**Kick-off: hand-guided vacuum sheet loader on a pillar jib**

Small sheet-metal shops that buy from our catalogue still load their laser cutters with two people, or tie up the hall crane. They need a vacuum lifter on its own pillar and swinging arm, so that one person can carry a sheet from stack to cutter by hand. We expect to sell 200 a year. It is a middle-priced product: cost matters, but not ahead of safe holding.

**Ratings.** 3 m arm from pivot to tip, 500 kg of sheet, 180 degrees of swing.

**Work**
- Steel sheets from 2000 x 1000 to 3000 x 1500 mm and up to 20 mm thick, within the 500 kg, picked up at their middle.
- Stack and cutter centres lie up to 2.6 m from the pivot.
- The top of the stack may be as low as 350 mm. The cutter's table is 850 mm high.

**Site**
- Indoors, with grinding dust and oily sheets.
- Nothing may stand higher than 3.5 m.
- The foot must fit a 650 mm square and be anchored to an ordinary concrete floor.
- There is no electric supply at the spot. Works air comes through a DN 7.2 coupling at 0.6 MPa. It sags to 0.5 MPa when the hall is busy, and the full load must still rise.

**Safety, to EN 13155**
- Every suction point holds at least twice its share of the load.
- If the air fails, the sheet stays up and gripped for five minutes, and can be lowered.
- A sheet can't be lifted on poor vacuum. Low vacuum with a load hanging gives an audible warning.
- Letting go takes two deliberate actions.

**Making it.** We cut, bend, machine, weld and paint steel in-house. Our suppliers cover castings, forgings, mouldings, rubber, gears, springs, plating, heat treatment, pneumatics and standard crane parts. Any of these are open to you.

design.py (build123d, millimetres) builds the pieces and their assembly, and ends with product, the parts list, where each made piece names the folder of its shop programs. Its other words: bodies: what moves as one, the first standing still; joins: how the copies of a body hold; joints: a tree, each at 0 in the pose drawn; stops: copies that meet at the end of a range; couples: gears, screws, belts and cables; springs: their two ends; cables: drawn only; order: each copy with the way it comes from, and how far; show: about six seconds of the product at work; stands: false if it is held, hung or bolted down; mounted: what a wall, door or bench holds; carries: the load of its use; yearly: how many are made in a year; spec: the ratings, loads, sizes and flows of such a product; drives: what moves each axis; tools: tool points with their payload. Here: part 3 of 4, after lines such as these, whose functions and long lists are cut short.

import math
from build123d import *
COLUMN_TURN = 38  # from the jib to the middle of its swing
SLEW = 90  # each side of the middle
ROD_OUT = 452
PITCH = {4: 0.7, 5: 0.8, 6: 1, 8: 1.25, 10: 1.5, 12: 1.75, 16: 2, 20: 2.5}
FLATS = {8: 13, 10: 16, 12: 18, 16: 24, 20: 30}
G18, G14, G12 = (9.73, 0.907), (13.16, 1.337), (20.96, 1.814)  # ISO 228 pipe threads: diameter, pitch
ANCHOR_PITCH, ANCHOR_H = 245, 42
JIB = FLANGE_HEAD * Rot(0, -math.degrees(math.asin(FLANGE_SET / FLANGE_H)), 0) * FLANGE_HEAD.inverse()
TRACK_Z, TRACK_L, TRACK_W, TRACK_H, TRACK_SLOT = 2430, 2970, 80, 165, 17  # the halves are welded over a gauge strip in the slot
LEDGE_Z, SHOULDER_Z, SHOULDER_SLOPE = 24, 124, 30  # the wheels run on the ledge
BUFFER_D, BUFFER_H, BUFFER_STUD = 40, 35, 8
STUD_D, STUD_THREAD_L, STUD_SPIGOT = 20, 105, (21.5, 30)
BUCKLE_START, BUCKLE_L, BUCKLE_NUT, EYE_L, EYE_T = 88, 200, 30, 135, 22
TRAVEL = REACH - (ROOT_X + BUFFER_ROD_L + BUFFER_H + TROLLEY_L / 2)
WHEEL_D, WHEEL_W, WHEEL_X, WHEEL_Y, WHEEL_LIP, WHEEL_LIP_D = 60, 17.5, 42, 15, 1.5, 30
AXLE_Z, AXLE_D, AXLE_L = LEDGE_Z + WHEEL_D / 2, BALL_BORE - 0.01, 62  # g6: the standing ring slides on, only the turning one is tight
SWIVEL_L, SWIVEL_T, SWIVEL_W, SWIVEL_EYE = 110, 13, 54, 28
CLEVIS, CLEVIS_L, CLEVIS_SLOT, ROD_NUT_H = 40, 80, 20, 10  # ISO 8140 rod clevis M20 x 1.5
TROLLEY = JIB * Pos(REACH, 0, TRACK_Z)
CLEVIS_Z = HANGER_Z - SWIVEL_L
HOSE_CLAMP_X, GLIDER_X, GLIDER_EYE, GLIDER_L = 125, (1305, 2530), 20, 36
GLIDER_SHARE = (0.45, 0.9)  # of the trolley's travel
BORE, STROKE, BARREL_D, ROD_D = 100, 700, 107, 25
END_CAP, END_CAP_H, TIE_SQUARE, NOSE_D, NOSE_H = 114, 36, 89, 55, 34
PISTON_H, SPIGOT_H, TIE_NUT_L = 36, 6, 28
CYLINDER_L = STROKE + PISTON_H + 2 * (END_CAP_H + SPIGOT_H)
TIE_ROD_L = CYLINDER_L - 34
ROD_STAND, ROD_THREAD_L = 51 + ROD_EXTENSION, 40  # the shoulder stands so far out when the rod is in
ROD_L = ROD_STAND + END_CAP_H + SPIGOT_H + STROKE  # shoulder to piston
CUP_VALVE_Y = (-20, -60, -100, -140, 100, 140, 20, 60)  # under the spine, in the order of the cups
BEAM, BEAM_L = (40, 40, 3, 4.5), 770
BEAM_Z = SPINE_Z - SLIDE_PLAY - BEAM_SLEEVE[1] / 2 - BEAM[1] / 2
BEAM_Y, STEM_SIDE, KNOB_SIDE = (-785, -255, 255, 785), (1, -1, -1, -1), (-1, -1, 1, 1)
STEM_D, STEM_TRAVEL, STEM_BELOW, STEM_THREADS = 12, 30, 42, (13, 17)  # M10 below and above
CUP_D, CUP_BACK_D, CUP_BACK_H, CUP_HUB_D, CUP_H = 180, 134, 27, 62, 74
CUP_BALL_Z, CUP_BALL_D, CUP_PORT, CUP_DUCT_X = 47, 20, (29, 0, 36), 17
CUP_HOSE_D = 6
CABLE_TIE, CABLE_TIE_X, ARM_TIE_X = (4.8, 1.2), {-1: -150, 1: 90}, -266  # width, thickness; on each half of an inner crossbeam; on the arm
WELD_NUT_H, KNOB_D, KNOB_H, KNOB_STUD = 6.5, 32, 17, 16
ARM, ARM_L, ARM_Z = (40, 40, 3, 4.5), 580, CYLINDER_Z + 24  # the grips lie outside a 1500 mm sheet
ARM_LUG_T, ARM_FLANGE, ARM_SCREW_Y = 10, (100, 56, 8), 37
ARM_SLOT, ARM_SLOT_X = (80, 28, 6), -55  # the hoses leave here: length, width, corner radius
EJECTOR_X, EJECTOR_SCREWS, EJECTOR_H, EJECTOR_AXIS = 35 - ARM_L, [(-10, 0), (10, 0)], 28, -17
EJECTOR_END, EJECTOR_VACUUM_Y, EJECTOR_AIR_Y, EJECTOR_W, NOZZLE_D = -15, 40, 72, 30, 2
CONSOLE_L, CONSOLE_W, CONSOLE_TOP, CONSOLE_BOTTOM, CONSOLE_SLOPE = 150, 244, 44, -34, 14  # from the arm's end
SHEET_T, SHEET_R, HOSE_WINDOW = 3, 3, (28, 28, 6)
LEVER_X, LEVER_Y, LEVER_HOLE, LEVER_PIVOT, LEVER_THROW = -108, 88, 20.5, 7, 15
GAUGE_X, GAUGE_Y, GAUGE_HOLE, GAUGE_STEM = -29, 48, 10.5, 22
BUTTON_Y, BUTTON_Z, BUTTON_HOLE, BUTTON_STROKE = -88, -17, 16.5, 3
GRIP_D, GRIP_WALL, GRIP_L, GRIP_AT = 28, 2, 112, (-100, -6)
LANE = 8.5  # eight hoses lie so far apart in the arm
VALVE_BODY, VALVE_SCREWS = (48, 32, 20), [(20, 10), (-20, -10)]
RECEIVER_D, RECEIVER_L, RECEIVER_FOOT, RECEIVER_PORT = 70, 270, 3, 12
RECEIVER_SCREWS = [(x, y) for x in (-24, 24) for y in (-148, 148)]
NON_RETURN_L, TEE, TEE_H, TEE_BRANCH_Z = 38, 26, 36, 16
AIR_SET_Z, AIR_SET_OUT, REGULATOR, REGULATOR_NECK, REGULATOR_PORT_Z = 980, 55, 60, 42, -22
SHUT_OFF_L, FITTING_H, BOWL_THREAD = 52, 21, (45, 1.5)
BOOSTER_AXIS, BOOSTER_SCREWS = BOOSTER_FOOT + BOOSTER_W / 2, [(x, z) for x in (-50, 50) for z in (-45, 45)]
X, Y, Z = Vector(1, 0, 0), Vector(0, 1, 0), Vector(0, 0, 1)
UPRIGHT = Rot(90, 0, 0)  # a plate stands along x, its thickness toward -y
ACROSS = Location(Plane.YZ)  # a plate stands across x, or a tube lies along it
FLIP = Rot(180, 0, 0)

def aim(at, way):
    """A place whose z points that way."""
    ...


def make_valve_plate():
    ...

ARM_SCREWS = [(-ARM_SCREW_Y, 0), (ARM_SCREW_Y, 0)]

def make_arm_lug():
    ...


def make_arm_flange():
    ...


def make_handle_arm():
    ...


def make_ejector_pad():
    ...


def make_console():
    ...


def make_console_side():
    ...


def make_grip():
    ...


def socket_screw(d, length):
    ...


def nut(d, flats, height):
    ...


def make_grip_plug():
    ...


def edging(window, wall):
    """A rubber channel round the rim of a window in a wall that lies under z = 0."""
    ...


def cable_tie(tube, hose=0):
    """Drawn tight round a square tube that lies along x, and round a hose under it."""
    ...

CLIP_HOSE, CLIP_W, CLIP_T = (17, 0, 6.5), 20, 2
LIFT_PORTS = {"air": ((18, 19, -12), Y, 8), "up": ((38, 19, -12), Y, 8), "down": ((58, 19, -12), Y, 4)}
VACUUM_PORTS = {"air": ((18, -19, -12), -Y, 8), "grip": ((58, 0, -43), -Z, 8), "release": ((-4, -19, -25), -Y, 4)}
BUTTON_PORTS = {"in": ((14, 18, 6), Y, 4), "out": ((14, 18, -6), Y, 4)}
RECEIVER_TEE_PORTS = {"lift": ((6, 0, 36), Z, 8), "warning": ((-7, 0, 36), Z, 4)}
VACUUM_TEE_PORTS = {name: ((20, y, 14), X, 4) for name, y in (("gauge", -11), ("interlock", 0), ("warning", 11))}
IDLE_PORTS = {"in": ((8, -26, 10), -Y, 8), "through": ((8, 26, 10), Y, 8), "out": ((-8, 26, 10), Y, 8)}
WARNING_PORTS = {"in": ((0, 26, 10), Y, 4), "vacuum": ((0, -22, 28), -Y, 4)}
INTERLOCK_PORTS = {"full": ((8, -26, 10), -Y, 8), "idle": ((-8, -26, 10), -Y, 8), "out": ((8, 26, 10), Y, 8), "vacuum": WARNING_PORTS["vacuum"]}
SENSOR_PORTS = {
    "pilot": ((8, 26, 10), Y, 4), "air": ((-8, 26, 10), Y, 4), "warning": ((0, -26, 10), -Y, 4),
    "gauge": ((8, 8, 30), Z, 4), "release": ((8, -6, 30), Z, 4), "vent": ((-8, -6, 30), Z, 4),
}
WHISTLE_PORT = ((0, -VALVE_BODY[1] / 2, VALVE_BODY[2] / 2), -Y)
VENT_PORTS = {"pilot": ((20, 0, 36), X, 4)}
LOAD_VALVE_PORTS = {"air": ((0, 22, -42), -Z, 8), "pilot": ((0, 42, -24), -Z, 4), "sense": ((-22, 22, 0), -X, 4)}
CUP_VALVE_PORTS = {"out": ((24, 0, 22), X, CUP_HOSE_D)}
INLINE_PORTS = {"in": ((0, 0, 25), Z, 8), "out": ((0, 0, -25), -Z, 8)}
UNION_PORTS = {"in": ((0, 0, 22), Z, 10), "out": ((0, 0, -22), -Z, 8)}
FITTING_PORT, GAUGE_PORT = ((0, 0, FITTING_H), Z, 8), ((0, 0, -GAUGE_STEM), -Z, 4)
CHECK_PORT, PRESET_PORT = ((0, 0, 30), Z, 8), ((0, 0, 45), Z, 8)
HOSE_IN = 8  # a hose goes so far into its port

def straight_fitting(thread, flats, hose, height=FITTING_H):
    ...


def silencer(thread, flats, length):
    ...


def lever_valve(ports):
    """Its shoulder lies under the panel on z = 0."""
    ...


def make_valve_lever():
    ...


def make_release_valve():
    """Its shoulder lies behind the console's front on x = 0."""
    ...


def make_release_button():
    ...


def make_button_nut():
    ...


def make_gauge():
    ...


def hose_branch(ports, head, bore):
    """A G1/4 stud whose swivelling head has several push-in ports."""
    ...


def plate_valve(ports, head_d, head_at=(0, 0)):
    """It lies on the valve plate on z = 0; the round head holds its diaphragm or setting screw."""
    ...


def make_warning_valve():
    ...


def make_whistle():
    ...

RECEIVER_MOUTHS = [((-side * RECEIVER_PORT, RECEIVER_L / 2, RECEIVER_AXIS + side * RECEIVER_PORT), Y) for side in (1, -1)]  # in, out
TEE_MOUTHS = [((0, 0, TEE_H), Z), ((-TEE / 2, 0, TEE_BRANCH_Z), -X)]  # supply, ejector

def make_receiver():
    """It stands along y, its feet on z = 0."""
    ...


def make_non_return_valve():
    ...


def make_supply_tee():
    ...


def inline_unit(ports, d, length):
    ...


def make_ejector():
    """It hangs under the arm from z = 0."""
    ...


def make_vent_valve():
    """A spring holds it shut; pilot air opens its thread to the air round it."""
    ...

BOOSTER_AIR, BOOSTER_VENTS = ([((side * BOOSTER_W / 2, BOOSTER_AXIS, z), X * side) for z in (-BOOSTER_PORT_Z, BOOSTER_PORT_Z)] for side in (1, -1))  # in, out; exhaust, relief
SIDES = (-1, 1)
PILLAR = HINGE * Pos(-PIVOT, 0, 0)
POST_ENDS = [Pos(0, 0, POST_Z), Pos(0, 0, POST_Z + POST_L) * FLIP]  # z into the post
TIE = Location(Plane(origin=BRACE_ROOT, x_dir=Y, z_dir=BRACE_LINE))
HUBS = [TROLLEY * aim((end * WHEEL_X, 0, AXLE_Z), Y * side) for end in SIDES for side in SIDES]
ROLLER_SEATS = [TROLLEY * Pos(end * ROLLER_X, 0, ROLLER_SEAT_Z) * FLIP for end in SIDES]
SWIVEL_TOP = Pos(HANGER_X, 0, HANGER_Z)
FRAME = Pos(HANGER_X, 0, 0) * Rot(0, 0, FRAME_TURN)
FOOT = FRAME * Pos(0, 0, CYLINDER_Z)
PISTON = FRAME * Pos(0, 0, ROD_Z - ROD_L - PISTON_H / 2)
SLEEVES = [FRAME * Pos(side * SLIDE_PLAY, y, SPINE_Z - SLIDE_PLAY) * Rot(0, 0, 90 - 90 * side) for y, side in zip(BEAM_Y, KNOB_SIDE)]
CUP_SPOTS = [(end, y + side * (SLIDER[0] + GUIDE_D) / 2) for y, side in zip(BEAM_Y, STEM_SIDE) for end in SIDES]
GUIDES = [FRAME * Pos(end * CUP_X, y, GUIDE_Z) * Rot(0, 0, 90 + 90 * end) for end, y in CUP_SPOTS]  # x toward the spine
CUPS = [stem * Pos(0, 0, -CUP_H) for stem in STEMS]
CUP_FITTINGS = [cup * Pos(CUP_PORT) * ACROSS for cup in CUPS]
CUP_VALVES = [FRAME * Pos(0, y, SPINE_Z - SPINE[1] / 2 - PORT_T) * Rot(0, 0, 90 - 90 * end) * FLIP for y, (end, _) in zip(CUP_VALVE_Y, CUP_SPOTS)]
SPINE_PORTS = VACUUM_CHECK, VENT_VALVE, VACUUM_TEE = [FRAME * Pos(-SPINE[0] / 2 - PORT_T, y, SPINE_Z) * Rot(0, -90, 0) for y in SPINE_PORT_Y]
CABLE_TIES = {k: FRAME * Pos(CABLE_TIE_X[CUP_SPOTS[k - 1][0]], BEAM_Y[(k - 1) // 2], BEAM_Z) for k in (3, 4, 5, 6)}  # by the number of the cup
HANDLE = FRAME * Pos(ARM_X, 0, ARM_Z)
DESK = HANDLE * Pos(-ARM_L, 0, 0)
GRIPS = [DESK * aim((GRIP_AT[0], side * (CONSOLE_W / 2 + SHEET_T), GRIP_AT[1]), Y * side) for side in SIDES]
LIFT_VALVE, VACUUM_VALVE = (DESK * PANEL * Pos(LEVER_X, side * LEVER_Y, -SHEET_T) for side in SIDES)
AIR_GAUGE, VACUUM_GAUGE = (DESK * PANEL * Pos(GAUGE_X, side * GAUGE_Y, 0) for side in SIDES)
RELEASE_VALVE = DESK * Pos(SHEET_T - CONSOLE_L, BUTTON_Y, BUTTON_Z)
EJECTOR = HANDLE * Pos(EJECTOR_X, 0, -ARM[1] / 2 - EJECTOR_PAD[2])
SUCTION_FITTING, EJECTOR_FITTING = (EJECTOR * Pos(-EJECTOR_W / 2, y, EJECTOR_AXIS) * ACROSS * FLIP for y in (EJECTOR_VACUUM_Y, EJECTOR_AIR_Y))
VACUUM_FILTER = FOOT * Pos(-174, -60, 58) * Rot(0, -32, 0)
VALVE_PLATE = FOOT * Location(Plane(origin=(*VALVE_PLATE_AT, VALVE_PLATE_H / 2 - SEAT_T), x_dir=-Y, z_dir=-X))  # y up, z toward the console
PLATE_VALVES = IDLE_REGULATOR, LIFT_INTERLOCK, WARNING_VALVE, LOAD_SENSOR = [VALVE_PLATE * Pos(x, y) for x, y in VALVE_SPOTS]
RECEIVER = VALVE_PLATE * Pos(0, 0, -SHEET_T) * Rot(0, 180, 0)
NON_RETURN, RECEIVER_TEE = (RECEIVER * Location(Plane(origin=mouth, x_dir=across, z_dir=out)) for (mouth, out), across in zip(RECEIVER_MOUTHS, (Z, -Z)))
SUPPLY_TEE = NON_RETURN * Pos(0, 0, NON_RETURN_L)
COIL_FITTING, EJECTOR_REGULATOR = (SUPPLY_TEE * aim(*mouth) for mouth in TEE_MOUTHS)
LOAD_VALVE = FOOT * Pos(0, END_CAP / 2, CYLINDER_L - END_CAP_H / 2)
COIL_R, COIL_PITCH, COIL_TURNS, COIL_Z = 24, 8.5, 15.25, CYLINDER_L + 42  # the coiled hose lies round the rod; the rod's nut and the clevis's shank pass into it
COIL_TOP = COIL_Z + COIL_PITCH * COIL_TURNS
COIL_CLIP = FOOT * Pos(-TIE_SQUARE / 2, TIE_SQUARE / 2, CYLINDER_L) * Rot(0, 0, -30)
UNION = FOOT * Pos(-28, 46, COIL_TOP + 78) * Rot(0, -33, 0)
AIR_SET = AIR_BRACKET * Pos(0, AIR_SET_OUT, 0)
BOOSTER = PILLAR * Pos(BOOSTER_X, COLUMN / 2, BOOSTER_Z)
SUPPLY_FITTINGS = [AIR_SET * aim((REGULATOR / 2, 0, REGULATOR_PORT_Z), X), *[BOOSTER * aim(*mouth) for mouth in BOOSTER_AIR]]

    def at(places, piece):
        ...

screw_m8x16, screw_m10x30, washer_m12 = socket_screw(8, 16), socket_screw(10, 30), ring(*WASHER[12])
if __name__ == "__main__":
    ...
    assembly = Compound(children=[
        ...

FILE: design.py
        *at([SUCTION_FITTING, EJECTOR_FITTING, COIL_FITTING], straight_fitting(G14, 16, 8)),  # Hose fitting
        VENT_VALVE * make_vent_valve(),  # Vent valve-1
        VACUUM_CHECK * straight_fitting(G14, 16, 8, CHECK_PORT[0][2]),  # Vacuum check valve-1
        VACUUM_TEE * hose_branch(VACUUM_TEE_PORTS, (16, 34, 16), 0.4),  # Vacuum tee-1
        *at(CABLE_TIES.values(), cable_tie(BEAM, CUP_HOSE_D)),  # Cable tie

        VALVE_PLATE * make_valve_plate(),  # Valve plate-1
        IDLE_REGULATOR * plate_valve(IDLE_PORTS, 24),  # Idle regulator-1
        LIFT_INTERLOCK * plate_valve(INTERLOCK_PORTS, 28),  # Lift interlock-1
        WARNING_VALVE * make_warning_valve(),  # Warning valve-1
        WARNING_VALVE * aim(*WHISTLE_PORT) * make_whistle(),  # Whistle-1
        LOAD_SENSOR * plate_valve(SENSOR_PORTS, 12, (-8, 8)),  # Load sensor-1
        *at([valve * Pos(x, y, VALVE_BODY[2]) for valve in PLATE_VALVES for x, y in VALVE_SCREWS], socket_screw(4, 25)),  # Valve screw
        RECEIVER * make_receiver(),  # Receiver-1
        *at([RECEIVER * Pos(x, y, RECEIVER_FOOT) for x, y in RECEIVER_SCREWS], socket_screw(4, 8)),  # Receiver screw
        NON_RETURN * make_non_return_valve(),  # Non return valve-1
        SUPPLY_TEE * make_supply_tee(),  # Supply tee-1
        EJECTOR_REGULATOR * straight_fitting(G14, 17, 8, PRESET_PORT[0][2]),  # Ejector regulator-1
        RECEIVER_TEE * hose_branch(RECEIVER_TEE_PORTS, (28, 15, 18), 7),  # Receiver tee-1

        HANDLE * Pos(ARM_FLANGE[2], 0, 0) * ACROSS * make_arm_lug(),  # Arm lug-1
        HANDLE * ACROSS * make_arm_flange(),  # Arm flange-1
        *at([HANDLE * aim((0, y, z), -X) for y, z in ARM_SCREWS], screw_m8x16),  # Arm screw
        HANDLE * make_handle_arm(),  # Handle arm-1
        HANDLE * Pos(ARM_TIE_X, 0, 0) * cable_tie(ARM),  # Arm tie-1
        DESK * make_console(),  # Console-1
        *at([DESK * Pos(0, y, 0) * UPRIGHT for y in (-CONSOLE_W / 2, CONSOLE_W / 2 + SHEET_T)], make_console_side()),  # Console side
        *at(GRIPS, make_grip()),  # Grip
        *at([grip * Pos(0, 0, GRIP_L) for grip in GRIPS], make_grip_plug()),  # Grip plug
        HANDLE * Pos(ARM_SLOT_X, 0, ARM[1] / 2) * edging(ARM_SLOT, ARM[2]),  # Slot grommet-1
        DESK * ACROSS * edging(HOSE_WINDOW, SHEET_T),  # Window grommet-1
        EJECTOR * make_ejector_pad(),  # Ejector pad-1
        LIFT_VALVE * lever_valve(LIFT_PORTS),  # Lift valve-1
        LIFT_VALVE * Pos(0, 0, LEVER_PIVOT) * make_valve_lever(),  # Lift lever-1
        VACUUM_VALVE * lever_valve(VACUUM_PORTS),  # Vacuum valve-1
        VACUUM_VALVE * Pos(0, 0, LEVER_PIVOT) * make_valve_lever(),  # Vacuum lever-1
        *at([valve * Pos(0, 0, SHEET_T) for valve in (LIFT_VALVE, VACUUM_VALVE)], nut(20, 25, 5)),  # Valve nut
        RELEASE_VALVE * make_release_valve(),  # Release valve-1
        RELEASE_VALVE * make_release_button(),  # Release button-1
        RELEASE_VALVE * aim((-SHEET_T, 0, 0), -X) * make_button_nut(),  # Button nut-1
        AIR_GAUGE * make_gauge(),  # Pressure gauge-1
        VACUUM_GAUGE * make_gauge(),  # Vacuum gauge-1
        *at([gauge * FLIP * Pos(0, 0, SHEET_T) for gauge in (AIR_GAUGE, VACUUM_GAUGE)], nut(10, FLATS[10], 5)),  # Gauge nut
        EJECTOR * make_ejector(),  # Ejector-1
        *at([EJECTOR * Pos(x, y, -EJECTOR_H) * FLIP for x, y in EJECTOR_SCREWS], socket_screw(5, 35)),  # Ejector screw
        *at([EJECTOR * aim((0, EJECTOR_END, EJECTOR_AXIS), -Y), BOOSTER * aim(*BOOSTER_VENTS[0])], silencer(G14, 18, 40)),  # Silencer
        VACUUM_FILTER * inline_unit(INLINE_PORTS, 19, 26),  # Vacuum filter-1
        UNION * inline_unit(UNION_PORTS, 18, 12),  # Hose union-1
    ])


# ---------------------------------------------------------------- product
def spot(place, *point):
    """A point of that place, in the product's frame."""
    return [round(v, 3) for v in (place * Pos(*point or (0, 0, 0))).position]


def way(place, direction):
    """A direction of that place, in the product's frame."""
    return [round(v, 6) for v in (place * Pos(Vector(direction).normalized())).position - place.position]


def copies(name, last, first=1):
    return [f"{name}-{k}" for k in range(first, last + 1)]


def one(*names):
    return [f"{name}-1" for name in names]


def thread(male, size, start, end):
    d, pitch = size if isinstance(size, tuple) else (size, PITCH[size])
    start, end = (p if isinstance(p, tuple) else (0, 0, p) for p in (start, end))
    return {"male": male, "d": d, "pitch": pitch, "from": list(start), "to": list(end)}


def port_threads(size, *mouths, depth=9):
    return [thread(False, size, mouth, tuple(Vector(mouth) - out * depth)) for mouth, out in mouths]


def made(material, finish, *names):
    return {name: {"folder": name.lower().replace(" ", "_"), "material": material, "finish": finish} for name in names}


def unit(name, material, finish, grams, *threads):
    return {"bought": name, "material": material, "finish": finish, "grams": grams, **({"threads": list(threads)} if threads else {})}


def standard(name, finish="zinc steel"):
    return {"bought": name, "finish": finish}


WORLD = Location()
S235, S355, C45, ALLOY, ACETAL = "mild steel S235", "structural steel S355", "steel C45", "alloy steel 42CrMo4", "acetal (POM)"
ORANGE, BLACK, RED, ZINC, BLACKENED = "#f8420f paint", "#14171b paint", "#cc1f3a paint", "zinc steel", "blackened steel"
CYLINDER = "tie-rod air cylinder 100 x 700, rod extended by 100, cushioned, 10 bar, pulls 6630 N at 9 bar"
SUCTION_CUP = "vacuum suction cup 180 mm, flat, nitrile, ball joint M10, side port G1/8, 1420 N at -0.6 bar"
SWIVEL = "forged eye-and-eye lifting swivel with thrust bearing, grade 80, 2 t"
SLEW_BEARING = "spherical roller bearing 22207, 35 x 72 x 23, 85 kN static"
RUBBER_BUFFER = "rubber buffer 40 x 35, one stud M8 x 8"
STAR_KNOB = "star knob 32, M8x16 stud"
LIFT_HAND_VALVE = "5/3 hand lever valve, spring centred, centre vented, push-in ports, 10 bar"
VACUUM_HAND_VALVE = "5/3 hand lever valve, latched one way (lift the knob to free it), spring return from the other, centre vented, push-in ports, 10 bar"
BUTTON_VALVE = "3/2 push button valve, normally closed, spring return, push-in ports, 10 bar"
FILTER_REGULATOR = "filter regulator G1/2 with gauge, 0.5 to 10 bar"

PIECES = {
    **made(S235, BLACK, "Base plate", "Column cap", "Base gusset", "Lower gusset", "Upper gusset", "Regulator bracket", "Tip plate"),
    **made(S355, BLACK, "Column", "Hinge plate", "Trolley plate", "Trolley cheek"),
    **made(S355, ORANGE, "Pivot post", "Post flange", "Post rib", "Post lug", "Root plate", "Top tube", "Brace lug", "Brace", "Track half", "Spine", "Arm flange", "Arm lug", "Handle arm"),
    **made(S235, ORANGE, "Top tube cap", "Strap", "Bolt sleeve", "Spine end", "Cylinder seat", "Beam sleeve", "Crossbeam", "Port bar", "Port boss", "Ejector pad"),
    **made(S235, ORANGE, "Cup slider", "Stem guide", "Console", "Console side", "Grip", "Spine plug", "End tongue", "Valve plate"),
    **made(S235, ORANGE, "Vacuum tank", "Tank end", "Tank cap", "Tank neck"),
    **made(S355, "oiled steel", "Brace stud"),  # the thread is masked and oiled, the collar painted with the brace
    **made(S235, ZINC, "Buffer rod"),
    **made(ALLOY, BLACKENED, "Pivot pin", "Pivot spacer"),
    **made(ALLOY, ZINC, "Hanger pin"),
    **made(C45, BLACKENED, "Axle", "Wheel", "Wheel spacer"),
    **made(C45, ZINC, "Cup stem"),
    **made("rubber NR", "black rubber", "Stop pad"),
    **made(ACETAL, "black plastic", "Spring thimble"),
    **made("spring steel", "phosphated steel", "Stem spring"),
    "Anchor": unit("resin anchor stud M20, grade 8.8", "steel", BLACKENED, 100, thread(True, 20, 0, ANCHOR_H)),
    "Anchor washer": standard("ISO7089 M20", BLACKENED),
    "Anchor nut": standard("ISO4032 M20", BLACKENED),
    "Bracket screw": standard("ISO4762 M8x16"),
    "Booster screw": standard("ISO4762 M8x16"),
    "Clip screw": standard("ISO4762 M10x16", BLACKENED),
    "End screw": standard("ISO4762 M6x12"),
    "Valve screw": standard("ISO4762 M4x25"),
    "Receiver screw": standard("ISO4762 M4x8"),
    "Pin screw": standard("ISO4762 M10x30", BLACKENED),
    "Root bolt": standard("ISO4762 M12x50", BLACKENED),
    "Root nut": standard("ISO7040 M12", BLACKENED),
    "Buffer rod screw": standard("ISO4762 M10x30"),
    "Tip bolt": standard("ISO4762 M8x65", BLACKENED),
    "Tip nut": standard("ISO7040 M8", BLACKENED),
    "Turnbuckle nut": standard("ISO4035 M20"),
    "Post lug bolt": unit("hexagon bolt with shank DIN 931 M16 x 70, grade 10.9", "steel", ZINC, 143, thread(True, 16, -32, -70)),
    "Brace bolt": unit("hexagon bolt with shank DIN 931 M16 x 80, grade 10.9", "steel", ZINC, 158, thread(True, 16, -42, -80)),
    "Brace nut": standard("ISO7040 M16"),
    "Hanger washer": standard("ISO7089 M12"),
    "Hanger nut": standard("ISO7040 M12"),
    "Rod nut": standard("ISO4035 M20x1.5"),
    "Cylinder screw": standard("ISO4762 M10x30"),
    "Seat washer": standard("ISO7089 M12"),
    "Stem washer": standard("ISO7089 M10"),
    "Stem nut": standard("ISO7040 M10"),
    "Arm screw": standard("ISO4762 M8x16"),
    "Ejector screw": standard("ISO4762 M5x35"),
    "Gauge nut": standard("ISO4035 M10x1"),
    "Wheel bearing inner": standard("BEARING 6202", "ground steel"),
    "Wheel bearing outer": standard("BEARING 6202", "ground steel"),
    "Guide roller inner": standard("BEARING 625", "ground steel"),
    "Guide roller outer": standard("BEARING 625", "ground steel"),
    "Roller screw": standard("ISO4762 M5x16", BLACKENED),
    "Roller shim": unit("shim ring 5 x 8 x 1", "steel", "steel", 0.2),
    "Axle circlip": unit("shaft circlip DIN 471 15 x 1, groove 14.3 x 1.1", "spring steel", BLACKENED, 0.7) | {"flexible": True},
    "Wheel circlip": unit("bore circlip DIN 472 35 x 1.5, groove 37 x 1.6", "spring steel", BLACKENED, 3.3) | {"flexible": True},

    "Stem circlip": unit("shaft circlip DIN 471 12 x 1, groove 11.5 x 1.1", "spring steel", BLACKENED, 0.5) | {"flexible": True},
    "Clevis circlip": unit("shaft circlip DIN 471 20 x 1.2, groove 19 x 1.3", "spring steel", BLACKENED, 1.3) | {"flexible": True},
    "Stem bush": unit("plain polymer sleeve bush 12 x 14 x 8, dry running", ACETAL, "dark grey plastic", 0.5),
    "Slew bearing inner": unit(SLEW_BEARING, "bearing steel 100Cr6", "ground steel", 280),
    "Slew bearing outer": unit(SLEW_BEARING, "bearing steel 100Cr6", "ground steel", 160),
    "Slew seal": unit("rotary shaft seal 50 x 72 x 8, type A, nbr", "rubber NBR", "black rubber", 37),
    "Grease nipple": unit("cone lubricating nipple M6, 10 high", "steel", ZINC, 3.1, thread(True, 6, -5.5, 0)),
    "Buffer plate": unit(RUBBER_BUFFER, "steel", ZINC, 23, thread(True, 8, 0, -BUFFER_STUD)),
    "Buffer": unit(RUBBER_BUFFER, "rubber NR", "black rubber", 48),
    "Turnbuckle": unit("forged open turnbuckle body M20 x 200, left and right thread, AS 2319 grade S, working load 39 kN", "steel", ZINC, 650, thread(False, STUD_D, 0, BUCKLE_NUT), thread(False, STUD_D, BUCKLE_L - BUCKLE_NUT, BUCKLE_L)),
    "Eye bolt": unit("forged turnbuckle eye M20 x 135, left-hand, AS 2319 grade S, working load 39 kN", "steel", ZINC, 440, thread(True, STUD_D, 40, EYE_L)),
    "Hose clamp": unit("hose end clamp for enclosed crane track", "PA6", "black plastic", 60),
    "Hose glider": unit("hose glider for enclosed crane track", "PA6", "black plastic", 60),
    "Swivel top": unit(SWIVEL, ALLOY, RED, 280),
    "Swivel bottom": unit(SWIVEL, ALLOY, RED, 360),
    "Rod clevis": unit("rod clevis ISO 8140 M20 x 1.5", "steel", BLACKENED, 520, thread(False, (20, 1.5), -CLEVIS_L, -CLEVIS)),
    "Clevis pin": unit("headed pin 20 x 44 with circlip groove, for an ISO 8140 clevis", C45, ZINC, 118),
    "Piston rod": unit(CYLINDER, C45, "chrome", 3270, thread(True, (20, 1.5), 0, ROD_THREAD_L), thread(True, (20, 1.5), 3 - ROD_L - PISTON_H, -ROD_L - PISTON_H - 20)),
    "Piston": unit(CYLINDER, "aluminium", "aluminium", 630),
    "Piston seal": unit(CYLINDER, "rubber NBR", "black rubber", 13),
    "Wear band": unit(CYLINDER, ACETAL, "white plastic", 8),
    "Piston nut": unit(CYLINDER, "steel", ZINC, 57, thread(False, (20, 1.5), 0, 16)),
    "Cylinder foot": unit(CYLINDER, "aluminium", "#1d1f24 paint", 1150, thread(False, G12, (0, END_CAP / 2, END_CAP_H / 2), (0, END_CAP / 2 - 13, END_CAP_H / 2))),
    "Cylinder head": unit(CYLINDER, "aluminium", "#1d1f24 paint", 1210, thread(False, G12, (0, END_CAP / 2, END_CAP_H / 2), (0, END_CAP / 2 - 13, END_CAP_H / 2))),
    "Cylinder barrel": unit(CYLINDER, "aluminium 6063-T6", "anodised aluminium", 2300),
    "Barrel seal": unit(CYLINDER, "rubber NBR", "black rubber", 1.2),
    "Tie rod": unit(CYLINDER, C45, ZINC, 480, *[thread(True, 10, end * TIE_ROD_L / 2, end * (TIE_ROD_L / 2 - 16)) for end in SIDES]),
    "Tie nut": unit(CYLINDER, "steel", ZINC, 27, thread(False, 10, 0, TIE_NUT_L)),
    "Rod bush": unit(CYLINDER, "sintered bronze", "bronze", 48),
    "Rod seal": unit(CYLINDER, "rubber NBR", "black rubber", 4),
    "Breather": unit("exhaust throttle with silencer and lock nut G1/2", "brass", "brass", 55, thread(True, G12, 0, -7)),
    "Silencer": unit("sintered bronze silencer G1/4", "brass", "brass", 40, thread(True, G14, 0, -7)),
    "Load valve": unit("pilot-operated check valve with throttle, manual release and 0.5 mm gauge tapping, G1/2, 8 mm tube, 10 bar", "brass", "nickel", 205, thread(True, G12, 0, (0, -10, 0))),
    "Beam cap": unit("tube end plug or cap, cap over tube 40 x 40", "polyethylene", "black plastic", 14),
    "Grip plug": unit("ribbed plug for round tube 28 x 1-2.5", "polyethylene", "black plastic", 3.5),
    "Slot grommet": unit("grommet strip for a 3 mm edge, cut 206 long", "rubber EPDM", "black rubber", 3),
    "Window grommet": unit("grommet strip for a 3 mm edge, cut 102 long", "rubber EPDM", "black rubber", 1.5),
    "Cable tie": unit("nylon tie wrap 4.8 x 250, 220 N", "PA6", "white plastic", 1.4) | {"flexible": True},
    "Arm tie": unit("nylon tie wrap 4.8 x 200, 220 N", "PA6", "white plastic", 1.3) | {"flexible": True},
    "Coil clip": unit("P-clip 8 mm, band 20 wide, rubber-lined steel, M10", "steel", BLACKENED, 16),
    "Weld nut": unit("hexagon weld nut DIN 929 M8", S235, ORANGE, 6, thread(False, 8, 0, WELD_NUT_H)),
    "Star knob": unit(STAR_KNOB, "PA6-GF30", "black plastic", 9),
    "Knob stud": unit(STAR_KNOB, "steel", ZINC, 12, thread(True, 8, 0, -KNOB_STUD)),
    "Cup ball": unit(SUCTION_CUP, "steel", ZINC, 56, thread(False, 10, CUP_H, CUP_H - STEM_THREADS[0] - 1.5)),
    "Cup plate": unit(SUCTION_CUP, "aluminium", "aluminium", 370, thread(False, G18, CUP_PORT, (CUP_PORT[0] - 8, 0, CUP_PORT[2]))),
    "Suction cup": unit(SUCTION_CUP, "rubber NBR", "black rubber", 240),
    "Cup fitting": unit("short push-in stud fitting G1/8 for 6 mm hose", "brass", "brass", 12, thread(True, G18, 0, -7)),
    "Hose fitting": unit("push-in pneumatic fitting G1/4, 8 mm tube, straight, 16 bar", "brass", "nickel", 22, thread(True, G14, 0, -7)),
    "Supply fitting": unit("short push-in stud fitting G1/2 for 10 mm hose, 16 bar", "brass", "nickel", 48, thread(True, G12, 0, -7)),
    "Cup valve": unit("elbow shut-off valve G1/4, 6 mm tube, for vacuum", "brass", "nickel", 60, thread(True, G14, 0, -7)),
    "Vent valve": unit("air-piloted 2/2 vacuum vent valve G1/4, normally closed, pilot 3 to 10 bar, 4 mm tube", "aluminium", BLACK, 60, thread(True, G14, 0, -7)),
    "Lift valve": unit(LIFT_HAND_VALVE, "aluminium", "aluminium", 210, thread(True, (20, 1.5), 0, 13)),
    "Lift lever": unit(LIFT_HAND_VALVE, "steel", "black plastic", 18),
    "Vacuum valve": unit(VACUUM_HAND_VALVE, "aluminium", "aluminium", 210, thread(True, (20, 1.5), 0, 13)),
    "Vacuum lever": unit(VACUUM_HAND_VALVE, "steel", "black plastic", 18),
    "Valve nut": unit("valve mounting nut M20 x 1.5", "steel", BLACKENED, 9, thread(False, (20, 1.5), 0, 5)),
    "Release valve": unit(BUTTON_VALVE, "aluminium", "aluminium", 50, thread(True, (16, 1), 0, (-10, 0, 0))),
    "Release button": unit(BUTTON_VALVE, ACETAL, "black plastic", 2),
    "Button nut": unit("valve mounting nut M16 x 1 with guard ring", "aluminium", BLACK, 11, thread(False, (16, 1), 0, 5)),
    "Pressure gauge": unit("flat panel gauge 40, 0 to 16 bar, 4 mm tube", "steel", "white paint", 55, thread(True, (10, 1), 0, -GAUGE_STEM)),
    "Vacuum gauge": unit("flat panel gauge 40, -1 to 0 bar, 4 mm tube", "steel", "white paint", 55, thread(True, (10, 1), 0, -GAUGE_STEM)),
    "Ejector": unit(
        "vacuum ejector, 2 mm nozzle, G1/4, supply 2 to 10 bar, -0.9 bar and 110 l/min at 5 bar", "aluminium", BLACK, 270,
        thread(False, G14, (0, EJECTOR_END, EJECTOR_AXIS), (0, EJECTOR_END + 9, EJECTOR_AXIS)),
        *[thread(False, G14, (-EJECTOR_W / 2, y, EJECTOR_AXIS), (9 - EJECTOR_W / 2, y, EJECTOR_AXIS)) for y in (EJECTOR_VACUUM_Y, EJECTOR_AIR_Y)],
    ),
    "Vacuum check valve": unit("vacuum check valve G1/4, 8 mm tube", "brass", "nickel", 30, thread(True, G14, 0, -7)),
    "Supply tee": unit("brass street tee G1/4, 16 bar", "brass", "brass", 95, thread(True, G14, 0, -7), *port_threads(G14, *TEE_MOUTHS, depth=8)),
    "Ejector regulator": unit("screw-in preset regulator G1/4, 8 mm tube, 16 bar, gives 0.5 MPa", "brass", "nickel", 45, thread(True, G14, 0, -7)),
    "Receiver": unit("air receiver 0.8 l with feet and drain cock, two ports G1/4, 16 bar", "aluminium", "anodised aluminium", 620, *port_threads(G14, *RECEIVER_MOUTHS)),
    "Receiver tee": unit("push-in branch fitting G1/4, 8 and 4 mm tube, 16 bar", "brass", "nickel", 45, thread(True, G14, 0, -7)),
    "Idle regulator": unit("manifold pressure regulator with through port and return flow, 8 mm tube, 10 bar, locked at 0.11 MPa", "aluminium", "dark grey paint", 100),
    "Lift interlock": unit("vacuum-piloted 3/2 selector valve, spring return, 8 mm tube, 10 bar, switches at -75 kPa", "aluminium", "aluminium", 120),
    "Warning valve": unit("vacuum-piloted 3/2 valve, normally open, 4 mm tube, outlet G1/8, 10 bar, switches at -75 kPa", "aluminium", "aluminium", 105, *port_threads(G18, WHISTLE_PORT)),
    "Whistle": unit("air whistle G1/8, 10 bar, 85 dB at 6 l/min", "brass", "brass", 30, thread(True, G18, 0, -7)),
    "Load sensor": unit("air-piloted 5/2 sequence valve, spring return, gauge port on its pilot, 4 mm tube, 10 bar, locked at 0.13 MPa", "aluminium", "aluminium", 100),
    "Vacuum tee": unit("push-in branch fitting G1/4 with 0.4 mm restrictor, three 4 mm tubes, for vacuum", "brass", "nickel", 50, thread(True, G14, 0, -7)),
    "Vacuum filter": unit("inline vacuum filter, 8 mm tube", "PC", "#1f2a66 plastic", 16),
    "Non return valve": unit("non-return valve G1/4, female to male, 16 bar", "brass", "brass", 60, thread(True, G14, 0, -7), *port_threads(G14, ((0, 0, NON_RETURN_L), Z))),
    "Hose union": unit("push-in hose connector, straight 10-8 mm, 16 bar", "PBT-GF30", "black plastic", 12),
    "Regulator": unit(
        FILTER_REGULATOR, "aluminium", "dark grey paint", 560, thread(True, (REGULATOR_NECK, 1.5), 0, 14),
        thread(True, BOWL_THREAD, 2 * REGULATOR_PORT_Z, 2 * REGULATOR_PORT_Z - 10),
        *[thread(False, G12, (side * REGULATOR / 2, 0, REGULATOR_PORT_Z), (side * (REGULATOR / 2 - 13), 0, REGULATOR_PORT_Z)) for side in SIDES],
    ),
    "Filter bowl": unit(FILTER_REGULATOR, "PC", "clear", 90, thread(False, BOWL_THREAD, 0, -13)),
    "Regulator nut": unit("regulator mounting nut M42 x 1.5", "aluminium", "anodised aluminium", 16, thread(False, (REGULATOR_NECK, 1.5), 0, 8)),
    "Shut off valve": unit("lockable venting shut-off valve G1/2, 16 bar", "brass", "nickel", 240, thread(True, G12, 0, -11), thread(False, G12, SHUT_OFF_L, SHUT_OFF_L - 13)),
    "Inlet plug": unit("quick coupling plug DN 7.2, G1/2", "brass", "nickel", 60, thread(True, G12, 0, -10)),
    "Booster": unit("air-driven booster regulator 2:1 with gauge, G1/2, 1000 l/min, 10 bar", "aluminium", "dark grey paint", 3900, *port_threads(G12, *BOOSTER_AIR), *port_threads(G14, *BOOSTER_VENTS)),
    "Relief valve": unit("safety relief valve G1/4, sealed at 10 bar", "brass", "brass", 45, thread(True, G14, 0, -7)),
}

EIGHT, FOUR = range(1, 9), range(1, 5)
ROD_PARTS = [*one("Piston rod", "Piston", "Wear band", "Piston nut"), *copies("Piston seal", 2)]
BARREL_PARTS = [*one("Cylinder barrel", "Cylinder foot", "Cylinder head", "Rod bush", "Rod seal"), *copies("Barrel seal", 2), *copies("Tie rod", 4), *copies("Tie nut", 8)]

BODIES = {
    "column": one("Base plate", "Column"),
    "jib": [
        *one("Pivot post", "Post flange", "Root plate", "Top tube", "Top tube cap", "Buffer rod", "Buffer rod screw", "Tip plate", "Hose clamp"),
        *one("Brace", "Brace stud", "Turnbuckle", "Turnbuckle nut", "Eye bolt", "Post lug bolt", "Brace bolt"),
        *[c for name in ("Slew bearing outer", "Slew seal", "Grease nipple", "Post lug", "Track half", "Brace lug", "Brace nut") for c in copies(name, 2)],
        *[c for name in ("Bolt sleeve", "Tip bolt", "Tip nut") for c in copies(name, 3)],
        *[c for name in ("Strap", "Root bolt", "Root nut") for c in copies(name, 6)],
        *copies("Post rib", 4), *copies("Buffer", 2), *copies("Buffer plate", 2),
    ],
    "trolley": [
        *one("Trolley plate", "Hanger pin", "Hanger washer", "Hanger nut"),
        *[c for name in ("Trolley cheek", "Axle", "Roller shim", "Guide roller inner", "Roller screw") for c in copies(name, 2)],
        *[c for name in ("Wheel spacer", "Wheel bearing inner", "Axle circlip") for c in copies(name, 4)],
    ],
    "swivel top": one("Swivel top"),
    "swivel bottom": one("Swivel bottom"),
    "rod": [*ROD_PARTS, *one("Rod clevis", "Clevis pin", "Clevis circlip", "Rod nut")],
    "frame": [
        *one("Spine", "Cylinder seat", "Breather", "Load valve", "Arm lug", "Arm flange", "Handle arm", "Console"), *BARREL_PARTS,
        *one("Lift valve", "Vacuum valve", "Release valve", "Button nut", "Pressure gauge", "Vacuum gauge", "Ejector", "Silencer"),
        *one("Vacuum filter", "Hose union"),  # these hang in their hoses, upstream of the check valves; they ride with the frame
        *one("Valve plate", "Idle regulator", "Lift interlock", "Warning valve", "Whistle", "Load sensor", "Vacuum tee", "Coil clip", "Clip screw", "Arm tie"),
        *one("Receiver", "Non return valve", "Supply tee", "Ejector regulator", "Receiver tee"), *copies("Hose fitting", 3),
        *one("Vacuum tank", "Tank end", "Tank cap", "Tank neck"),
        *one("Vacuum check valve", "Port bar", "Vent valve", "Ejector pad", "Slot grommet", "Window grommet"), *copies("Port boss", 3), *copies("Grip plug", 2),
        *[c for name in ("Spine end", "Spine plug", "End tongue", "End screw", "Arm screw", "Console side", "Grip", "Valve nut", "Gauge nut", "Ejector screw") for c in copies(name, 2)],
        *[c for name in ("Cylinder screw", "Beam sleeve", "Crossbeam", "Receiver screw", "Cable tie") for c in copies(name, 4)],
        *[c for name in ("Beam cap", "Cup slider", "Stem guide", "Stem bush", "Stem spring", "Cup valve", "Valve screw") for c in copies(name, 8)],
        *[c for name in ("Weld nut", "Star knob", "Knob stud") for c in copies(name, 12)],
    ],
    **{f"wheel {k}": [f"Wheel-{k}", f"Wheel bearing outer-{k}", f"Wheel circlip-{k}"] for k in FOUR},
    **{f"guide roller {k}": [f"Guide roller outer-{k}"] for k in (1, 2)},
    **{f"glider {k}": [f"Hose glider-{k}"] for k in (1, 2)},
    **{f"stem {k}": [f"{name}-{k}" for name in ("Cup stem", "Spring thimble", "Seat washer", "Stem circlip", "Stem washer", "Stem nut", "Cup ball")] for k in EIGHT},
    **{f"cup {k}": [f"{name}-{k}" for name in ("Cup plate", "Suction cup", "Cup fitting")] for k in EIGHT},
    "lift lever": one("Lift lever"),
    "vacuum lever": one("Vacuum lever"),
    "release button": one("Release button"),
}


def welded(pieces, *to):
    return [[piece, other, "weld"] for piece in pieces for other in to]  # MAG fillet welds


# Fastening screws without a lock nut, the buffers' studs, the cups' ball studs and the rod's clevis are set with thread-locking compound.
JOINS = [
    *welded(one("Base plate", "Column cap") + copies("Hinge plate", 2), "Column-1"),
    *welded(copies("Base gusset", 8), "Column-1", "Base plate-1"),
    *welded(copies("Lower gusset", 2), "Column-1", "Hinge plate-1"),
    *welded(copies("Upper gusset", 2), "Column-1", "Hinge plate-2"),
    *welded(one("Post flange") + copies("Post lug", 2), "Pivot post-1"),
    *welded(copies("Post rib", 4), "Pivot post-1", "Post flange-1"),
    *welded(copies("Track half", 2), "Root plate-1", "Top tube-1"),
    *welded(["Track half-2", "Bolt sleeve-1", "Bolt sleeve-3", *copies("Strap", 3)], "Track half-1"),
    *welded(["Bolt sleeve-2", *copies("Strap", 6, 4)], "Track half-2"),
    *welded(one("Root plate", "Top tube cap") + copies("Strap", 6) + copies("Brace lug", 2), "Top tube-1"),
    *welded(one("Brace stud"), "Brace-1"),
    *welded(copies("Trolley cheek", 2), "Trolley plate-1"),
    *welded(one("Cylinder seat", "Port bar") + copies("Spine plug", 2) + copies("Port boss", 3), "Spine-1"),  # airtight, all round
    *welded(one("Valve plate"), "Spine-1"),
    *welded(one("Tank end", "Tank cap"), "Vacuum tank-1"),  # airtight, all round
    *welded(one("Tank neck"), "Tank end-1", "Spine-1"),  # airtight, all round
    *welded(one("Tank end"), "Cylinder seat-1"),
    *[join for k in (1, 2) for join in welded([f"End tongue-{k}"], f"Spine end-{k}")],
    *welded(one("Arm lug"), "Cylinder seat-1"),
    *welded(one("Arm flange", "Console", "Ejector pad"), "Handle arm-1"),
    *[join for k in (1, 2) for join in welded(["Console-1", f"Grip-{k}"], f"Console side-{k}")],
    *[join for k in FOUR for join in welded([f"Crossbeam-{k}", f"Weld nut-{k}"], f"Beam sleeve-{k}")],
    *[join for k in EIGHT for join in welded([f"Stem guide-{k}", f"Weld nut-{k + 4}"], f"Cup slider-{k}")],
    *[[f"{name}-{k}", "Pivot post-1", "press"] for name in ("Slew bearing outer", "Slew seal") for k in (1, 2)],
    *[[f"Axle-{k}", "Trolley plate-1", "press"] for k in (1, 2)],
    *[[f"Wheel bearing outer-{k}", f"Wheel-{k}", "press"] for k in FOUR],
    *[[f"Beam cap-{k}", f"Crossbeam-{(k + 1) // 2}", "press"] for k in EIGHT],  # soft caps, stretched on by about 1 mm; drawn as fitted
    *[[f"Grip plug-{k}", f"Grip-{k}", "press"] for k in (1, 2)],  # their ribs fold back in the tube; drawn as fitted
    *[[f"Stem bush-{k}", f"Stem guide-{k}", "press"] for k in EIGHT],  # sold oversize; drawn as fitted
    *[[f"Cable tie-{k}", f"Crossbeam-{(k + 3) // 2}", "tie"] for k in FOUR],
    ["Arm tie-1", "Handle arm-1", "tie"],
    *[[f"Stop pad-{k}", "Column-1", "glue"] for k in (1, 2)],  # on bare steel, and only ever pressed
    ["Rod bush-1", "Cylinder head-1", "press"],
    ["Hose clamp-1", "Track half-1", "clamp"],  # its own screw draws its two jaws onto both lips; drawn as one piece
]


def joint(name, kind, on, moves, place, axis, **words):
    return {"name": name, "type": kind, "on": on, "moves": moves, "at": spot(place), "axis": way(place, axis), **words}


JOINTS = [
    joint("slew", "hinge", "column", "jib", POST_ENDS[0], Z, range=[COLUMN_TURN - SLEW, COLUMN_TURN + SLEW]),
    joint("travel", "slide", "jib", "trolley", TROLLEY * Pos(0, 0, AXLE_Z), X, range=[-TRAVEL, 0]),
    joint("hanger pin", "hinge", "trolley", "swivel top", SWIVEL_TOP, Y, slack=True),  # the rounded eyes also rock sideways on their pins
    joint("swivel", "hinge", "swivel top", "swivel bottom", SWIVEL_TOP * Pos(0, 0, -SWIVEL_L / 2), Z),  # no stop; the coil allows about a turn each way
    joint("clevis pin", "hinge", "swivel bottom", "rod", FRAME * Pos(0, 0, CLEVIS_Z), Y, slack=True),
    joint("lift", "slide", "rod", "frame", PISTON, Z, range=[ROD_OUT - STROKE, ROD_OUT]),
    *[joint(f"wheel {k}", "hinge", "trolley", f"wheel {k}", Pos(spot(hub, 0, 0, WHEEL_Y + WHEEL_W / 2)), Y) for k, hub in zip(FOUR, HUBS)],
    *[joint(f"guide roller {k}", "hinge", "trolley", f"guide roller {k}", seat, Z) for k, seat in enumerate(ROLLER_SEATS, 1)],
    *[joint(f"glider {k}", "slide", "jib", f"glider {k}", JIB * Pos(x, 0, TRACK_Z + LEDGE_Z), X, range=[-TRAVEL * share, 0]) for k, x, share in zip((1, 2), GLIDER_X, GLIDER_SHARE)],
    *[joint(f"stem {k}", "slide", "frame", f"stem {k}", guide, Z, range=[-STEM_TRAVEL, 0], holds_by="load") for k, guide in zip(EIGHT, GUIDES)],
    *[joint(f"cup {k}", "ball", f"stem {k}", f"cup {k}", cup * Pos(0, 0, CUP_BALL_Z), Z, range=[-10, 10], slack=True) for k, cup in zip(EIGHT, CUPS)],
    joint("lift lever", "hinge", "frame", "lift lever", LIFT_VALVE * Pos(0, 0, LEVER_PIVOT), Y, range=[-LEVER_THROW, LEVER_THROW], holds_by="hand"),  # it springs back
    joint("vacuum lever", "hinge", "frame", "vacuum lever", VACUUM_VALVE * Pos(0, 0, LEVER_PIVOT), Y, range=[-LEVER_THROW, LEVER_THROW], holds_by=one("Vacuum valve", "Vacuum lever")),  # it latches at grip only, and springs back from release
    joint("release button", "slide", "frame", "release button", RELEASE_VALVE, X, range=[0, BUTTON_STROKE], holds_by="hand"),
]

STOPS = [
    {"joint": "slew", "at": COLUMN_TURN - SLEW, "between": ["Root plate-1", "Stop pad-1"]},
    {"joint": "slew", "at": COLUMN_TURN + SLEW, "between": ["Root plate-1", "Stop pad-2"]},
    {"joint": "travel", "at": -TRAVEL, "between": ["Trolley plate-1", "Buffer-1"]},
    {"joint": "travel", "at": 0, "between": ["Trolley plate-1", "Buffer-2"]},
    {"joint": "lift", "at": ROD_OUT - STROKE, "between": one("Cylinder head", "Piston")},
    {"joint": "lift", "at": ROD_OUT, "between": one("Cylinder foot", "Piston")},
    *[{"joint": f"stem {k}", "at": 0, "between": [f"Seat washer-{k}", f"Stem guide-{k}"]} for k in EIGHT],
    *[{"joint": f"stem {k}", "at": -STEM_TRAVEL, "between": [f"Stem washer-{k}", f"Stem guide-{k}"]} for k in EIGHT],
]


def via(place, point, direction, body="frame"):
    return [body, spot(place, *point), way(place, direction)]


def leave(place, port, body="frame"):
    """A hose starts at the bottom of this port."""
    return via(place, Vector(port[0]) - port[1] * HOSE_IN, port[1], body)


def enter(place, port, body="frame"):
    return via(place, Vector(port[0]) - port[1] * HOSE_IN, -port[1], body)


def hose(d, *through, finish="#e9e4df plastic"):
    """It runs straight through the port at each end."""
    def beyond(point, length):
        return via(WORLD, Vector(point[1]) + Vector(point[2]) * length, point[2], point[0])

    first, *middle, last = through
    return {"d": d, "finish": finish, "through": [first, beyond(first, HOSE_IN), *middle, beyond(last, -HOSE_IN), last]}


def through_eye(x, body):
    return [via(JIB, (x + side * GLIDER_L / 2, 0, TRACK_Z - GLIDER_EYE), X, body) for side in SIDES]


def through_arm(side, level):
    """From the console along one of the arm's three by three lanes, and up out of its slot."""
    y, z, turn = side * LANE, level * LANE, ARM_SLOT_X - 19 - 14 * level
    return [via(DESK, (-2 * SHEET_T, y, z), X), via(HANDLE, (turn, y, z), X), via(HANDLE, (turn + 32, y, z + 30), (0.1, 0, 1))]


def cup_hose(k):
    (end, y), valve_y = CUP_SPOTS[k - 1], CUP_VALVE_Y[k - 1]
    out, low = math.copysign(1, y), BEAM_Z - BEAM[1] / 2 - 12
    if k in CABLE_TIES:  # it slides in a tie under an inner crossbeam
        tied = -(BEAM[1] + CUP_HOSE_D) / 2
        run = [via(FRAME, (end * 46, valve_y + out * 30, low + 29), Y * out), *[via(CABLE_TIES[k], (end * x, 0, tied), X * end) for x in (-4, 4)]]
        run.insert(1, via(CABLE_TIES[k], (-end * 36, -out * 28, tied - 1), (end * 0.4, out, 0)))
    else:  # along the spine to an outer one
        run = [
            via(FRAME, (end * 58, valve_y + out * 38, low + 12), (0, out, -0.5)),
            via(FRAME, (end * 18, out * BEAM_Y[2], low), Y * out),
            via(FRAME, (end * 18, y - out * 110, low + 25), Y * out),
            via(FRAME, (end * 150, y - out * 8, low - 5), (end, out * 0.15, -0.6)),
        ]
    return hose(CUP_HOSE_D, leave(CUP_VALVES[k - 1], CUP_VALVE_PORTS["out"]), *run, enter(CUP_FITTINGS[k - 1], FITTING_PORT, f"cup {k}"))


# Nothing is electric. The one supply is works air at the G1/2 plug on the column: 0.6 MPa, 750 l/min while the rated load rises.
# The 100 mm bore needs 0.77 MPa for 500 kg, so a booster gives 370 l/min at 0.9 MPa, and a relief valve keeps it under 1.0.
# Hoses are soft polyamide for 15 bar (11 at 40 C), with bores of 7.5, 6, 4 and 2.5.
#   Supply:  plug, lockable valve, filter regulator, booster, festoon, coil, supply tee. One branch feeds the vacuum valve at 0.5 MPa;
#            the other fills the receiver through a non-return valve, and the receiver feeds the lift valve and the whistle.
#   Grip:    vacuum valve (latched), ejector. It draws through the filter and the check valve in the spine's port: -0.75 bar in 10 s, then -0.9.
#            Vacuum gauge, lift interlock and warning valve read the spine itself, through a restrictor that a torn line can't empty it by.
#   Up:      lift valve, lift interlock, load valve, rod-side chamber. Short of -0.75 bar the interlock passes only the idle regulator's
#            0.11 MPa, which raises the empty frame and no more than 15 kg with it.
#   Down:    the lift valve's pilot line opens the load valve, at any vacuum; the air leaves through its throttle and the lift valve.
#   Stop:    the lever springs to the middle and vents both lines; the load valve shuts, as it does if a hose bursts.
#   Release: vacuum lever and guarded button, both sprung, one for each hand, pilot the vent valve through the load sensor. This passes only
#            with the rod-side chamber under 0.13 MPa: all but 60 kg is then set down, and the frame rises 55 mm at 0.4 m/s at most.
#   Warning: over 0.13 MPa the load sensor feeds the warning valve, which blows the whistle whenever the vacuum is short of -0.75 bar.
#            The load valve's button lowers the load with no air at all, and bleeds the chamber, whose pressure the console's gauge shows.
CABLES = [
    hose(
        10, leave(SUPPLY_FITTINGS[0], FITTING_PORT, "column"), via(AIR_SET, (88, 0, 18), Z, "column"), via(BOOSTER, (100, BOOSTER_AXIS, -64), Z, "column"),
        enter(SUPPLY_FITTINGS[1], FITTING_PORT, "column"),
    ),
    hose(
        10, leave(SUPPLY_FITTINGS[2], FITTING_PORT, "column"),
        via(WORLD, (185, 0, 1690), Z, "column"),
        via(WORLD, (185, -10, 2110), (-0.12, 0, 1), "jib"),
        via(WORLD, (72, 0, 2360), (-0.1, 0, 1), "jib"),
        *through_eye(HOSE_CLAMP_X, "jib"),
        via(WORLD, (510, 0, 2310), (1, 0, -0.27), "jib"),
        via(WORLD, (950, 0, 2205), X, "glider 1"),
        *through_eye(GLIDER_X[0], "glider 1"),
        via(WORLD, (1510, 0, 2220), (1, 0, -1.1), "glider 1"),
        via(WORLD, (1840, 0, 1990), X, "glider 1"),
        via(WORLD, (2170, 0, 2150), (1, 0, 1.1), "glider 2"),
        *through_eye(GLIDER_X[1], "glider 2"),
        via(WORLD, (2680, 0, 2230), (1, 0, -1.6), "trolley"),
        enter(UNION, UNION_PORTS["in"]),
    ),
    hose(  # the coil winds and unwinds as the frame turns; it is drawn closed and rides with the frame
        8, leave(UNION, UNION_PORTS["out"]),
        *[via(FOOT * Rot(0, 0, -45 * k), (COIL_R, 0, COIL_TOP - k * COIL_PITCH / 8), (0, -2 * math.pi * COIL_R, -COIL_PITCH)) for k in range(round(8 * COIL_TURNS) + 1)],
        via(FOOT, (-38, -8, CYLINDER_L + 26), (-0.5, 1, -0.8)),
        *[via(COIL_CLIP, Vector(CLIP_HOSE) + Y * (side * CLIP_W / 2), Y) for side in SIDES],
        via(FOOT, (14, 104, CYLINDER_L + 6), (0.7, 1, -0.2)), via(FOOT, (38, 140, CYLINDER_L - 50), -Z),
        enter(COIL_FITTING, FITTING_PORT), finish="#e8182c plastic",
    ),
    # Lift
    hose(
        8, leave(LIFT_VALVE, LIFT_PORTS["air"]), via(DESK, (-45, 0, 0), X), *through_arm(0, 0), via(FOOT, (-104, 30, 150), (0.4, 0.5, 1)), via(FOOT, (-50, 84, 290), (0.1, 0.2, 1)),
        via(FOOT, (-34, 132, 402), (0.6, 1, 0.25)), enter(RECEIVER_TEE, RECEIVER_TEE_PORTS["lift"]),
    ),
    hose(
        8, leave(LIFT_VALVE, LIFT_PORTS["up"]), via(DESK, (-28, -LANE, 0), X), *through_arm(-1, 0), via(FOOT, (-90, 14, 104), (0.8, 0.9, 0)), via(FOOT, (-48, 92, 72), (0.6, 1, 0)),
        enter(IDLE_REGULATOR, IDLE_PORTS["in"]),
    ),
    hose(8, leave(IDLE_REGULATOR, IDLE_PORTS["through"]), enter(LIFT_INTERLOCK, INTERLOCK_PORTS["full"])),
    hose(8, leave(IDLE_REGULATOR, IDLE_PORTS["out"]), enter(LIFT_INTERLOCK, INTERLOCK_PORTS["idle"])),
    hose(8, leave(LIFT_INTERLOCK, INTERLOCK_PORTS["out"]), via(FOOT, (-32, 116, 340), (0.05, -0.1, 1)), enter(LOAD_VALVE, LOAD_VALVE_PORTS["air"])),
    hose(
        4, leave(LIFT_VALVE, LIFT_PORTS["down"]), *through_arm(-1, 1), via(FOOT, (-116, 14, 190), (0.4, 0.4, 1)), via(FOOT, (-48, 68, 330), (0.25, 0.15, 1)),
        via(FOOT, (-26, 99, 600), (0.1, 0.05, 1)), enter(LOAD_VALVE, LOAD_VALVE_PORTS["pilot"]),
    ),
    hose(4, leave(LOAD_VALVE, LOAD_VALVE_PORTS["sense"]), via(LOAD_VALVE, (-42, 26, -24), (0, 0.2, -1)), via(FOOT, (-44, 170, 380), -Z), enter(LOAD_SENSOR, SENSOR_PORTS["pilot"])),
    hose(4, leave(AIR_GAUGE, GAUGE_PORT), via(DESK, (-22, -28, -LANE), Y), *through_arm(-1, -1), via(FOOT, (-78, -6, 110), (0.2, 0.5, 1)), via(FOOT, (-70, 150, 193), Y), enter(LOAD_SENSOR, SENSOR_PORTS["gauge"])),
    # Grip
    hose(
        8, leave(VACUUM_VALVE, VACUUM_PORTS["air"]), via(DESK, (-45, LANE, 0), X), *through_arm(1, 0), via(FOOT, (-102, 52, 140), (0.4, 0.6, 1)), via(FOOT, (-66, 118, 290), (0.1, 0.4, 1)),
        enter(EJECTOR_REGULATOR, PRESET_PORT),
    ),
    hose(8, leave(VACUUM_VALVE, VACUUM_PORTS["grip"]), enter(EJECTOR_FITTING, FITTING_PORT)),
    hose(
        8, leave(SUCTION_FITTING, FITTING_PORT), via(DESK, (-22, EJECTOR_VACUUM_Y, -45), -X), via(DESK, (-45, 30, -36), (-0.8, -1, 0.9)),
        via(DESK, (-45, 10, -18), (0.8, -1, 0.9)), via(DESK, (-22, 0, -LANE), X), *through_arm(0, -1),
        via(FOOT, (-88, -22, 150), (0, -0.3, 1)), via(FOOT, (-135, -48, 200), (-1, -0.3, 0)), via(FOOT, (-194, -60, 135), -Z), enter(VACUUM_FILTER, INLINE_PORTS["in"]),
    ),
    hose(8, leave(VACUUM_FILTER, INLINE_PORTS["out"]), enter(VACUUM_CHECK, CHECK_PORT)),
    *[cup_hose(k) for k in EIGHT],
    hose(4, leave(VACUUM_GAUGE, GAUGE_PORT), via(DESK, (-22, 28, -LANE), -Y), *through_arm(1, -1), via(FOOT, (-98, 36, 68), (0.4, 1, 0)), via(FOOT, (-64, 130, 30), (0.3, 1, -0.8)), enter(VACUUM_TEE, VACUUM_TEE_PORTS["gauge"])),
    hose(4, leave(VACUUM_TEE, VACUUM_TEE_PORTS["interlock"]), via(VALVE_PLATE, (2, -16, 28), Y), enter(LIFT_INTERLOCK, INTERLOCK_PORTS["vacuum"])),
    # Release
    hose(4, leave(VACUUM_VALVE, VACUUM_PORTS["release"]), enter(RELEASE_VALVE, BUTTON_PORTS["in"])),
    hose(
        4, leave(RELEASE_VALVE, BUTTON_PORTS["out"]), via(DESK, (-104, -10, -8), (1, 0.7, 0.6)), via(DESK, (-50, 0, LANE + 2), X), *through_arm(0, 1),
        via(FOOT, (-124, 56, 150), (0.3, 1, 0.6)), via(FOOT, (-76, 154, 179), (0.4, 1, 0)), enter(LOAD_SENSOR, SENSOR_PORTS["release"]),
    ),
    hose(4, leave(LOAD_SENSOR, SENSOR_PORTS["vent"]), via(LOAD_SENSOR, (-6, -28, 50), (0.2, -1, 0)), enter(VENT_VALVE, VENT_PORTS["pilot"])),
    # Warning
    hose(4, leave(RECEIVER_TEE, RECEIVER_TEE_PORTS["warning"]), via(FOOT, (-8, 188, 364), (-1, 0.4, 0)), via(FOOT, (-32, 190, 335), -Z), enter(LOAD_SENSOR, SENSOR_PORTS["air"])),
    hose(4, leave(LOAD_SENSOR, SENSOR_PORTS["warning"]), enter(WARNING_VALVE, WARNING_PORTS["in"])),
    hose(4, leave(VACUUM_TEE, VACUUM_TEE_PORTS["warning"]), enter(WARNING_VALVE, WARNING_PORTS["vacuum"])),
]


def put(pieces, direction=None, travel=40, place=WORLD):
    step = {"put": [pieces] if isinstance(pieces, str) else pieces}
    return step if direction is None else {**step, "from": way(place, direction), "travel": travel}


def group(name, *steps):
    return {"group": name, "steps": list(steps)}


ORDER = [
    # The column is welded, painted and anchored.
    put("Base plate-1"),
    put("Column-1", Z),
    *[put(copies("Base gusset", 2 * k + 2, 2 * k + 1), X + Z, 60, PILLAR * Rot(0, 0, 90 * k)) for k in range(4)],
    put(copies("Hinge plate", 2), X, 40, PILLAR),
    put(copies("Lower gusset", 2), X - Z, 40, PILLAR),
    put(copies("Upper gusset", 2), X + Z, 40, PILLAR),
    put("Column cap-1", Z),
    put(copies("Stop pad", 2), X, 40, PILLAR),
    *[put(copies(name, 8), Z, 60) for name in ("Anchor", "Anchor washer", "Anchor nut")],
    # The bearings are pressed into the post by their outer rings, on the bench. It goes between the hinge plates, and the pins slide in.
    group(
        "post", put("Pivot post-1"), put("Post flange-1", X), put(["Post rib-1", "Post rib-3"], -Y), put(["Post rib-2", "Post rib-4"], Y), put(copies("Post lug", 2), X),
        *[put(names, -Z, 50, end) for k, end in zip((1, 2), POST_ENDS) for names in ([f"Slew bearing outer-{k}", f"Slew bearing inner-{k}"], f"Slew seal-{k}", f"Pivot spacer-{k}")],
        put(copies("Grease nipple", 2), Y),
    ),
    put("@post", X, 200, PILLAR),
    put("Pivot pin-1", -Z, 220),
    put("Pivot pin-2", Z, 150),
    put(copies("Pin screw", 4), -Z, 200),
    put(copies("Pin screw", 8, 5), Z, 120),
    # The jib is welded, bolted to the post and braced.
    group("end stop", put("Buffer rod-1"), put(["Buffer plate-1", "Buffer-1"], X, 40, JIB)),
    group(
        "jib", put("Track half-1"), put("Track half-2", Y), put(copies("Bolt sleeve", 2), -Z), put("Bolt sleeve-3", Z), put("Top tube-1", Z), put("Root plate-1", -X), put("Top tube cap-1", X, 40, JIB),
        put(copies("Strap", 3), -Y), put(copies("Strap", 6, 4), Y), put(copies("Brace lug", 2), Z), put("@end stop", X, TRACK_L + 20, JIB), put("Buffer rod screw-1", -X, 40, JIB),
    ),
    put("@jib", X, 100, JIB),
    put(copies("Root bolt", 6), X, 60, JIB),
    *[{"put": copies("Root nut", 6)[k::2], "path": [[22 * v for v in way(JIB, -X)], [0, side * 70, 0]]} for k, side in enumerate(SIDES)],
    group("brace", put("Brace-1"), put("Brace stud-1", -Z, 50, TIE), put("Turnbuckle nut-1", -Z, 80, TIE), put("Turnbuckle-1", -Z, 80, TIE), put("Eye bolt-1", -Z, 60, TIE)),
    put("@brace", X + Z * 0.6, 120),
    put(one("Post lug bolt", "Brace bolt"), -Y, 90),
    put(copies("Brace nut", 2), Y),
    # Gliders and trolley run into the track, and the tip plate shuts it.
    put("Hose clamp-1", X, TRACK_L, JIB),
    put(copies("Hose glider", 2), X, TRACK_L, JIB),
    *[group(f"wheel {k}", put(f"Wheel-{k}"), put([f"Wheel bearing outer-{k}", f"Wheel bearing inner-{k}"], Z, 20, hub), put(f"Wheel circlip-{k}", Z, 20, hub)) for k, hub in zip(FOUR, HUBS)],
    group(
        "trolley", put("Trolley plate-1"), put("Trolley cheek-1", -Y), put("Trolley cheek-2", Y), put(copies("Axle", 2), Y, 60),
        *[put(name, Z, 40, hub) for k, hub in zip(FOUR, HUBS) for name in (f"Wheel spacer-{k}", f"@wheel {k}", f"Axle circlip-{k}")],
        put(copies("Roller shim", 2), -Z, 60, JIB), *[put([f"Guide roller inner-{k}", f"Guide roller outer-{k}"], -Z, 60, JIB) for k in (1, 2)], put(copies("Roller screw", 2), -Z, 60, JIB),
    ),
    put("@trolley", X, 250, JIB),
    group("tip", put("Tip plate-1"), put(["Buffer plate-2", "Buffer-2"], -X, 40, JIB)),

    put("@tip", X, 60, JIB),
    {"put": copies("Tip bolt", 2), "path": [[70 * v for v in way(JIB, -X)], [0, 0, -100]]},
    put("Tip bolt-3", -X, 70, JIB),
    put(copies("Tip nut", 3), X, 40, JIB),
    put(one("Swivel top", "Swivel bottom"), -Z, 70),
    put("Hanger pin-1", -Y, 60),
    put("Hanger washer-1", Y),
    put("Hanger nut-1", Y),
    # Crossbeams, cup holders, stems and console are built on the bench.
    *[group(f"crossbeam {k}", put(f"Beam sleeve-{k}"), put(f"Weld nut-{k}", X, 20, sleeve), put(f"Crossbeam-{k}", -Z)) for k, sleeve in zip(FOUR, SLEEVES)],
    *[group(f"holder {k}", put(f"Cup slider-{k}"), put(f"Weld nut-{k + 4}", Z), put(f"Stem guide-{k}", Z, 60), put(f"Stem bush-{k}", Z, 20)) for k in EIGHT],
    *[group(f"end {k}", put(f"Spine end-{k}"), put(f"End tongue-{k}", -Y * side, 20, FRAME)) for k, side in zip((1, 2), SIDES)],
    *[
        group(
            f"cup {k}", put(f"Cup stem-{k}"), put(f"Stem circlip-{k}", -Z, 60), *[put(f"{name}-{k}", Z, 110) for name in ("Seat washer", "Spring thimble", "Stem spring")],
            put([f"Cup ball-{k}", f"Cup plate-{k}", f"Suction cup-{k}"], -Z), put(f"Cup fitting-{k}", X, 70, cup),
        )
        for k, cup in zip(EIGHT, CUPS)
    ],
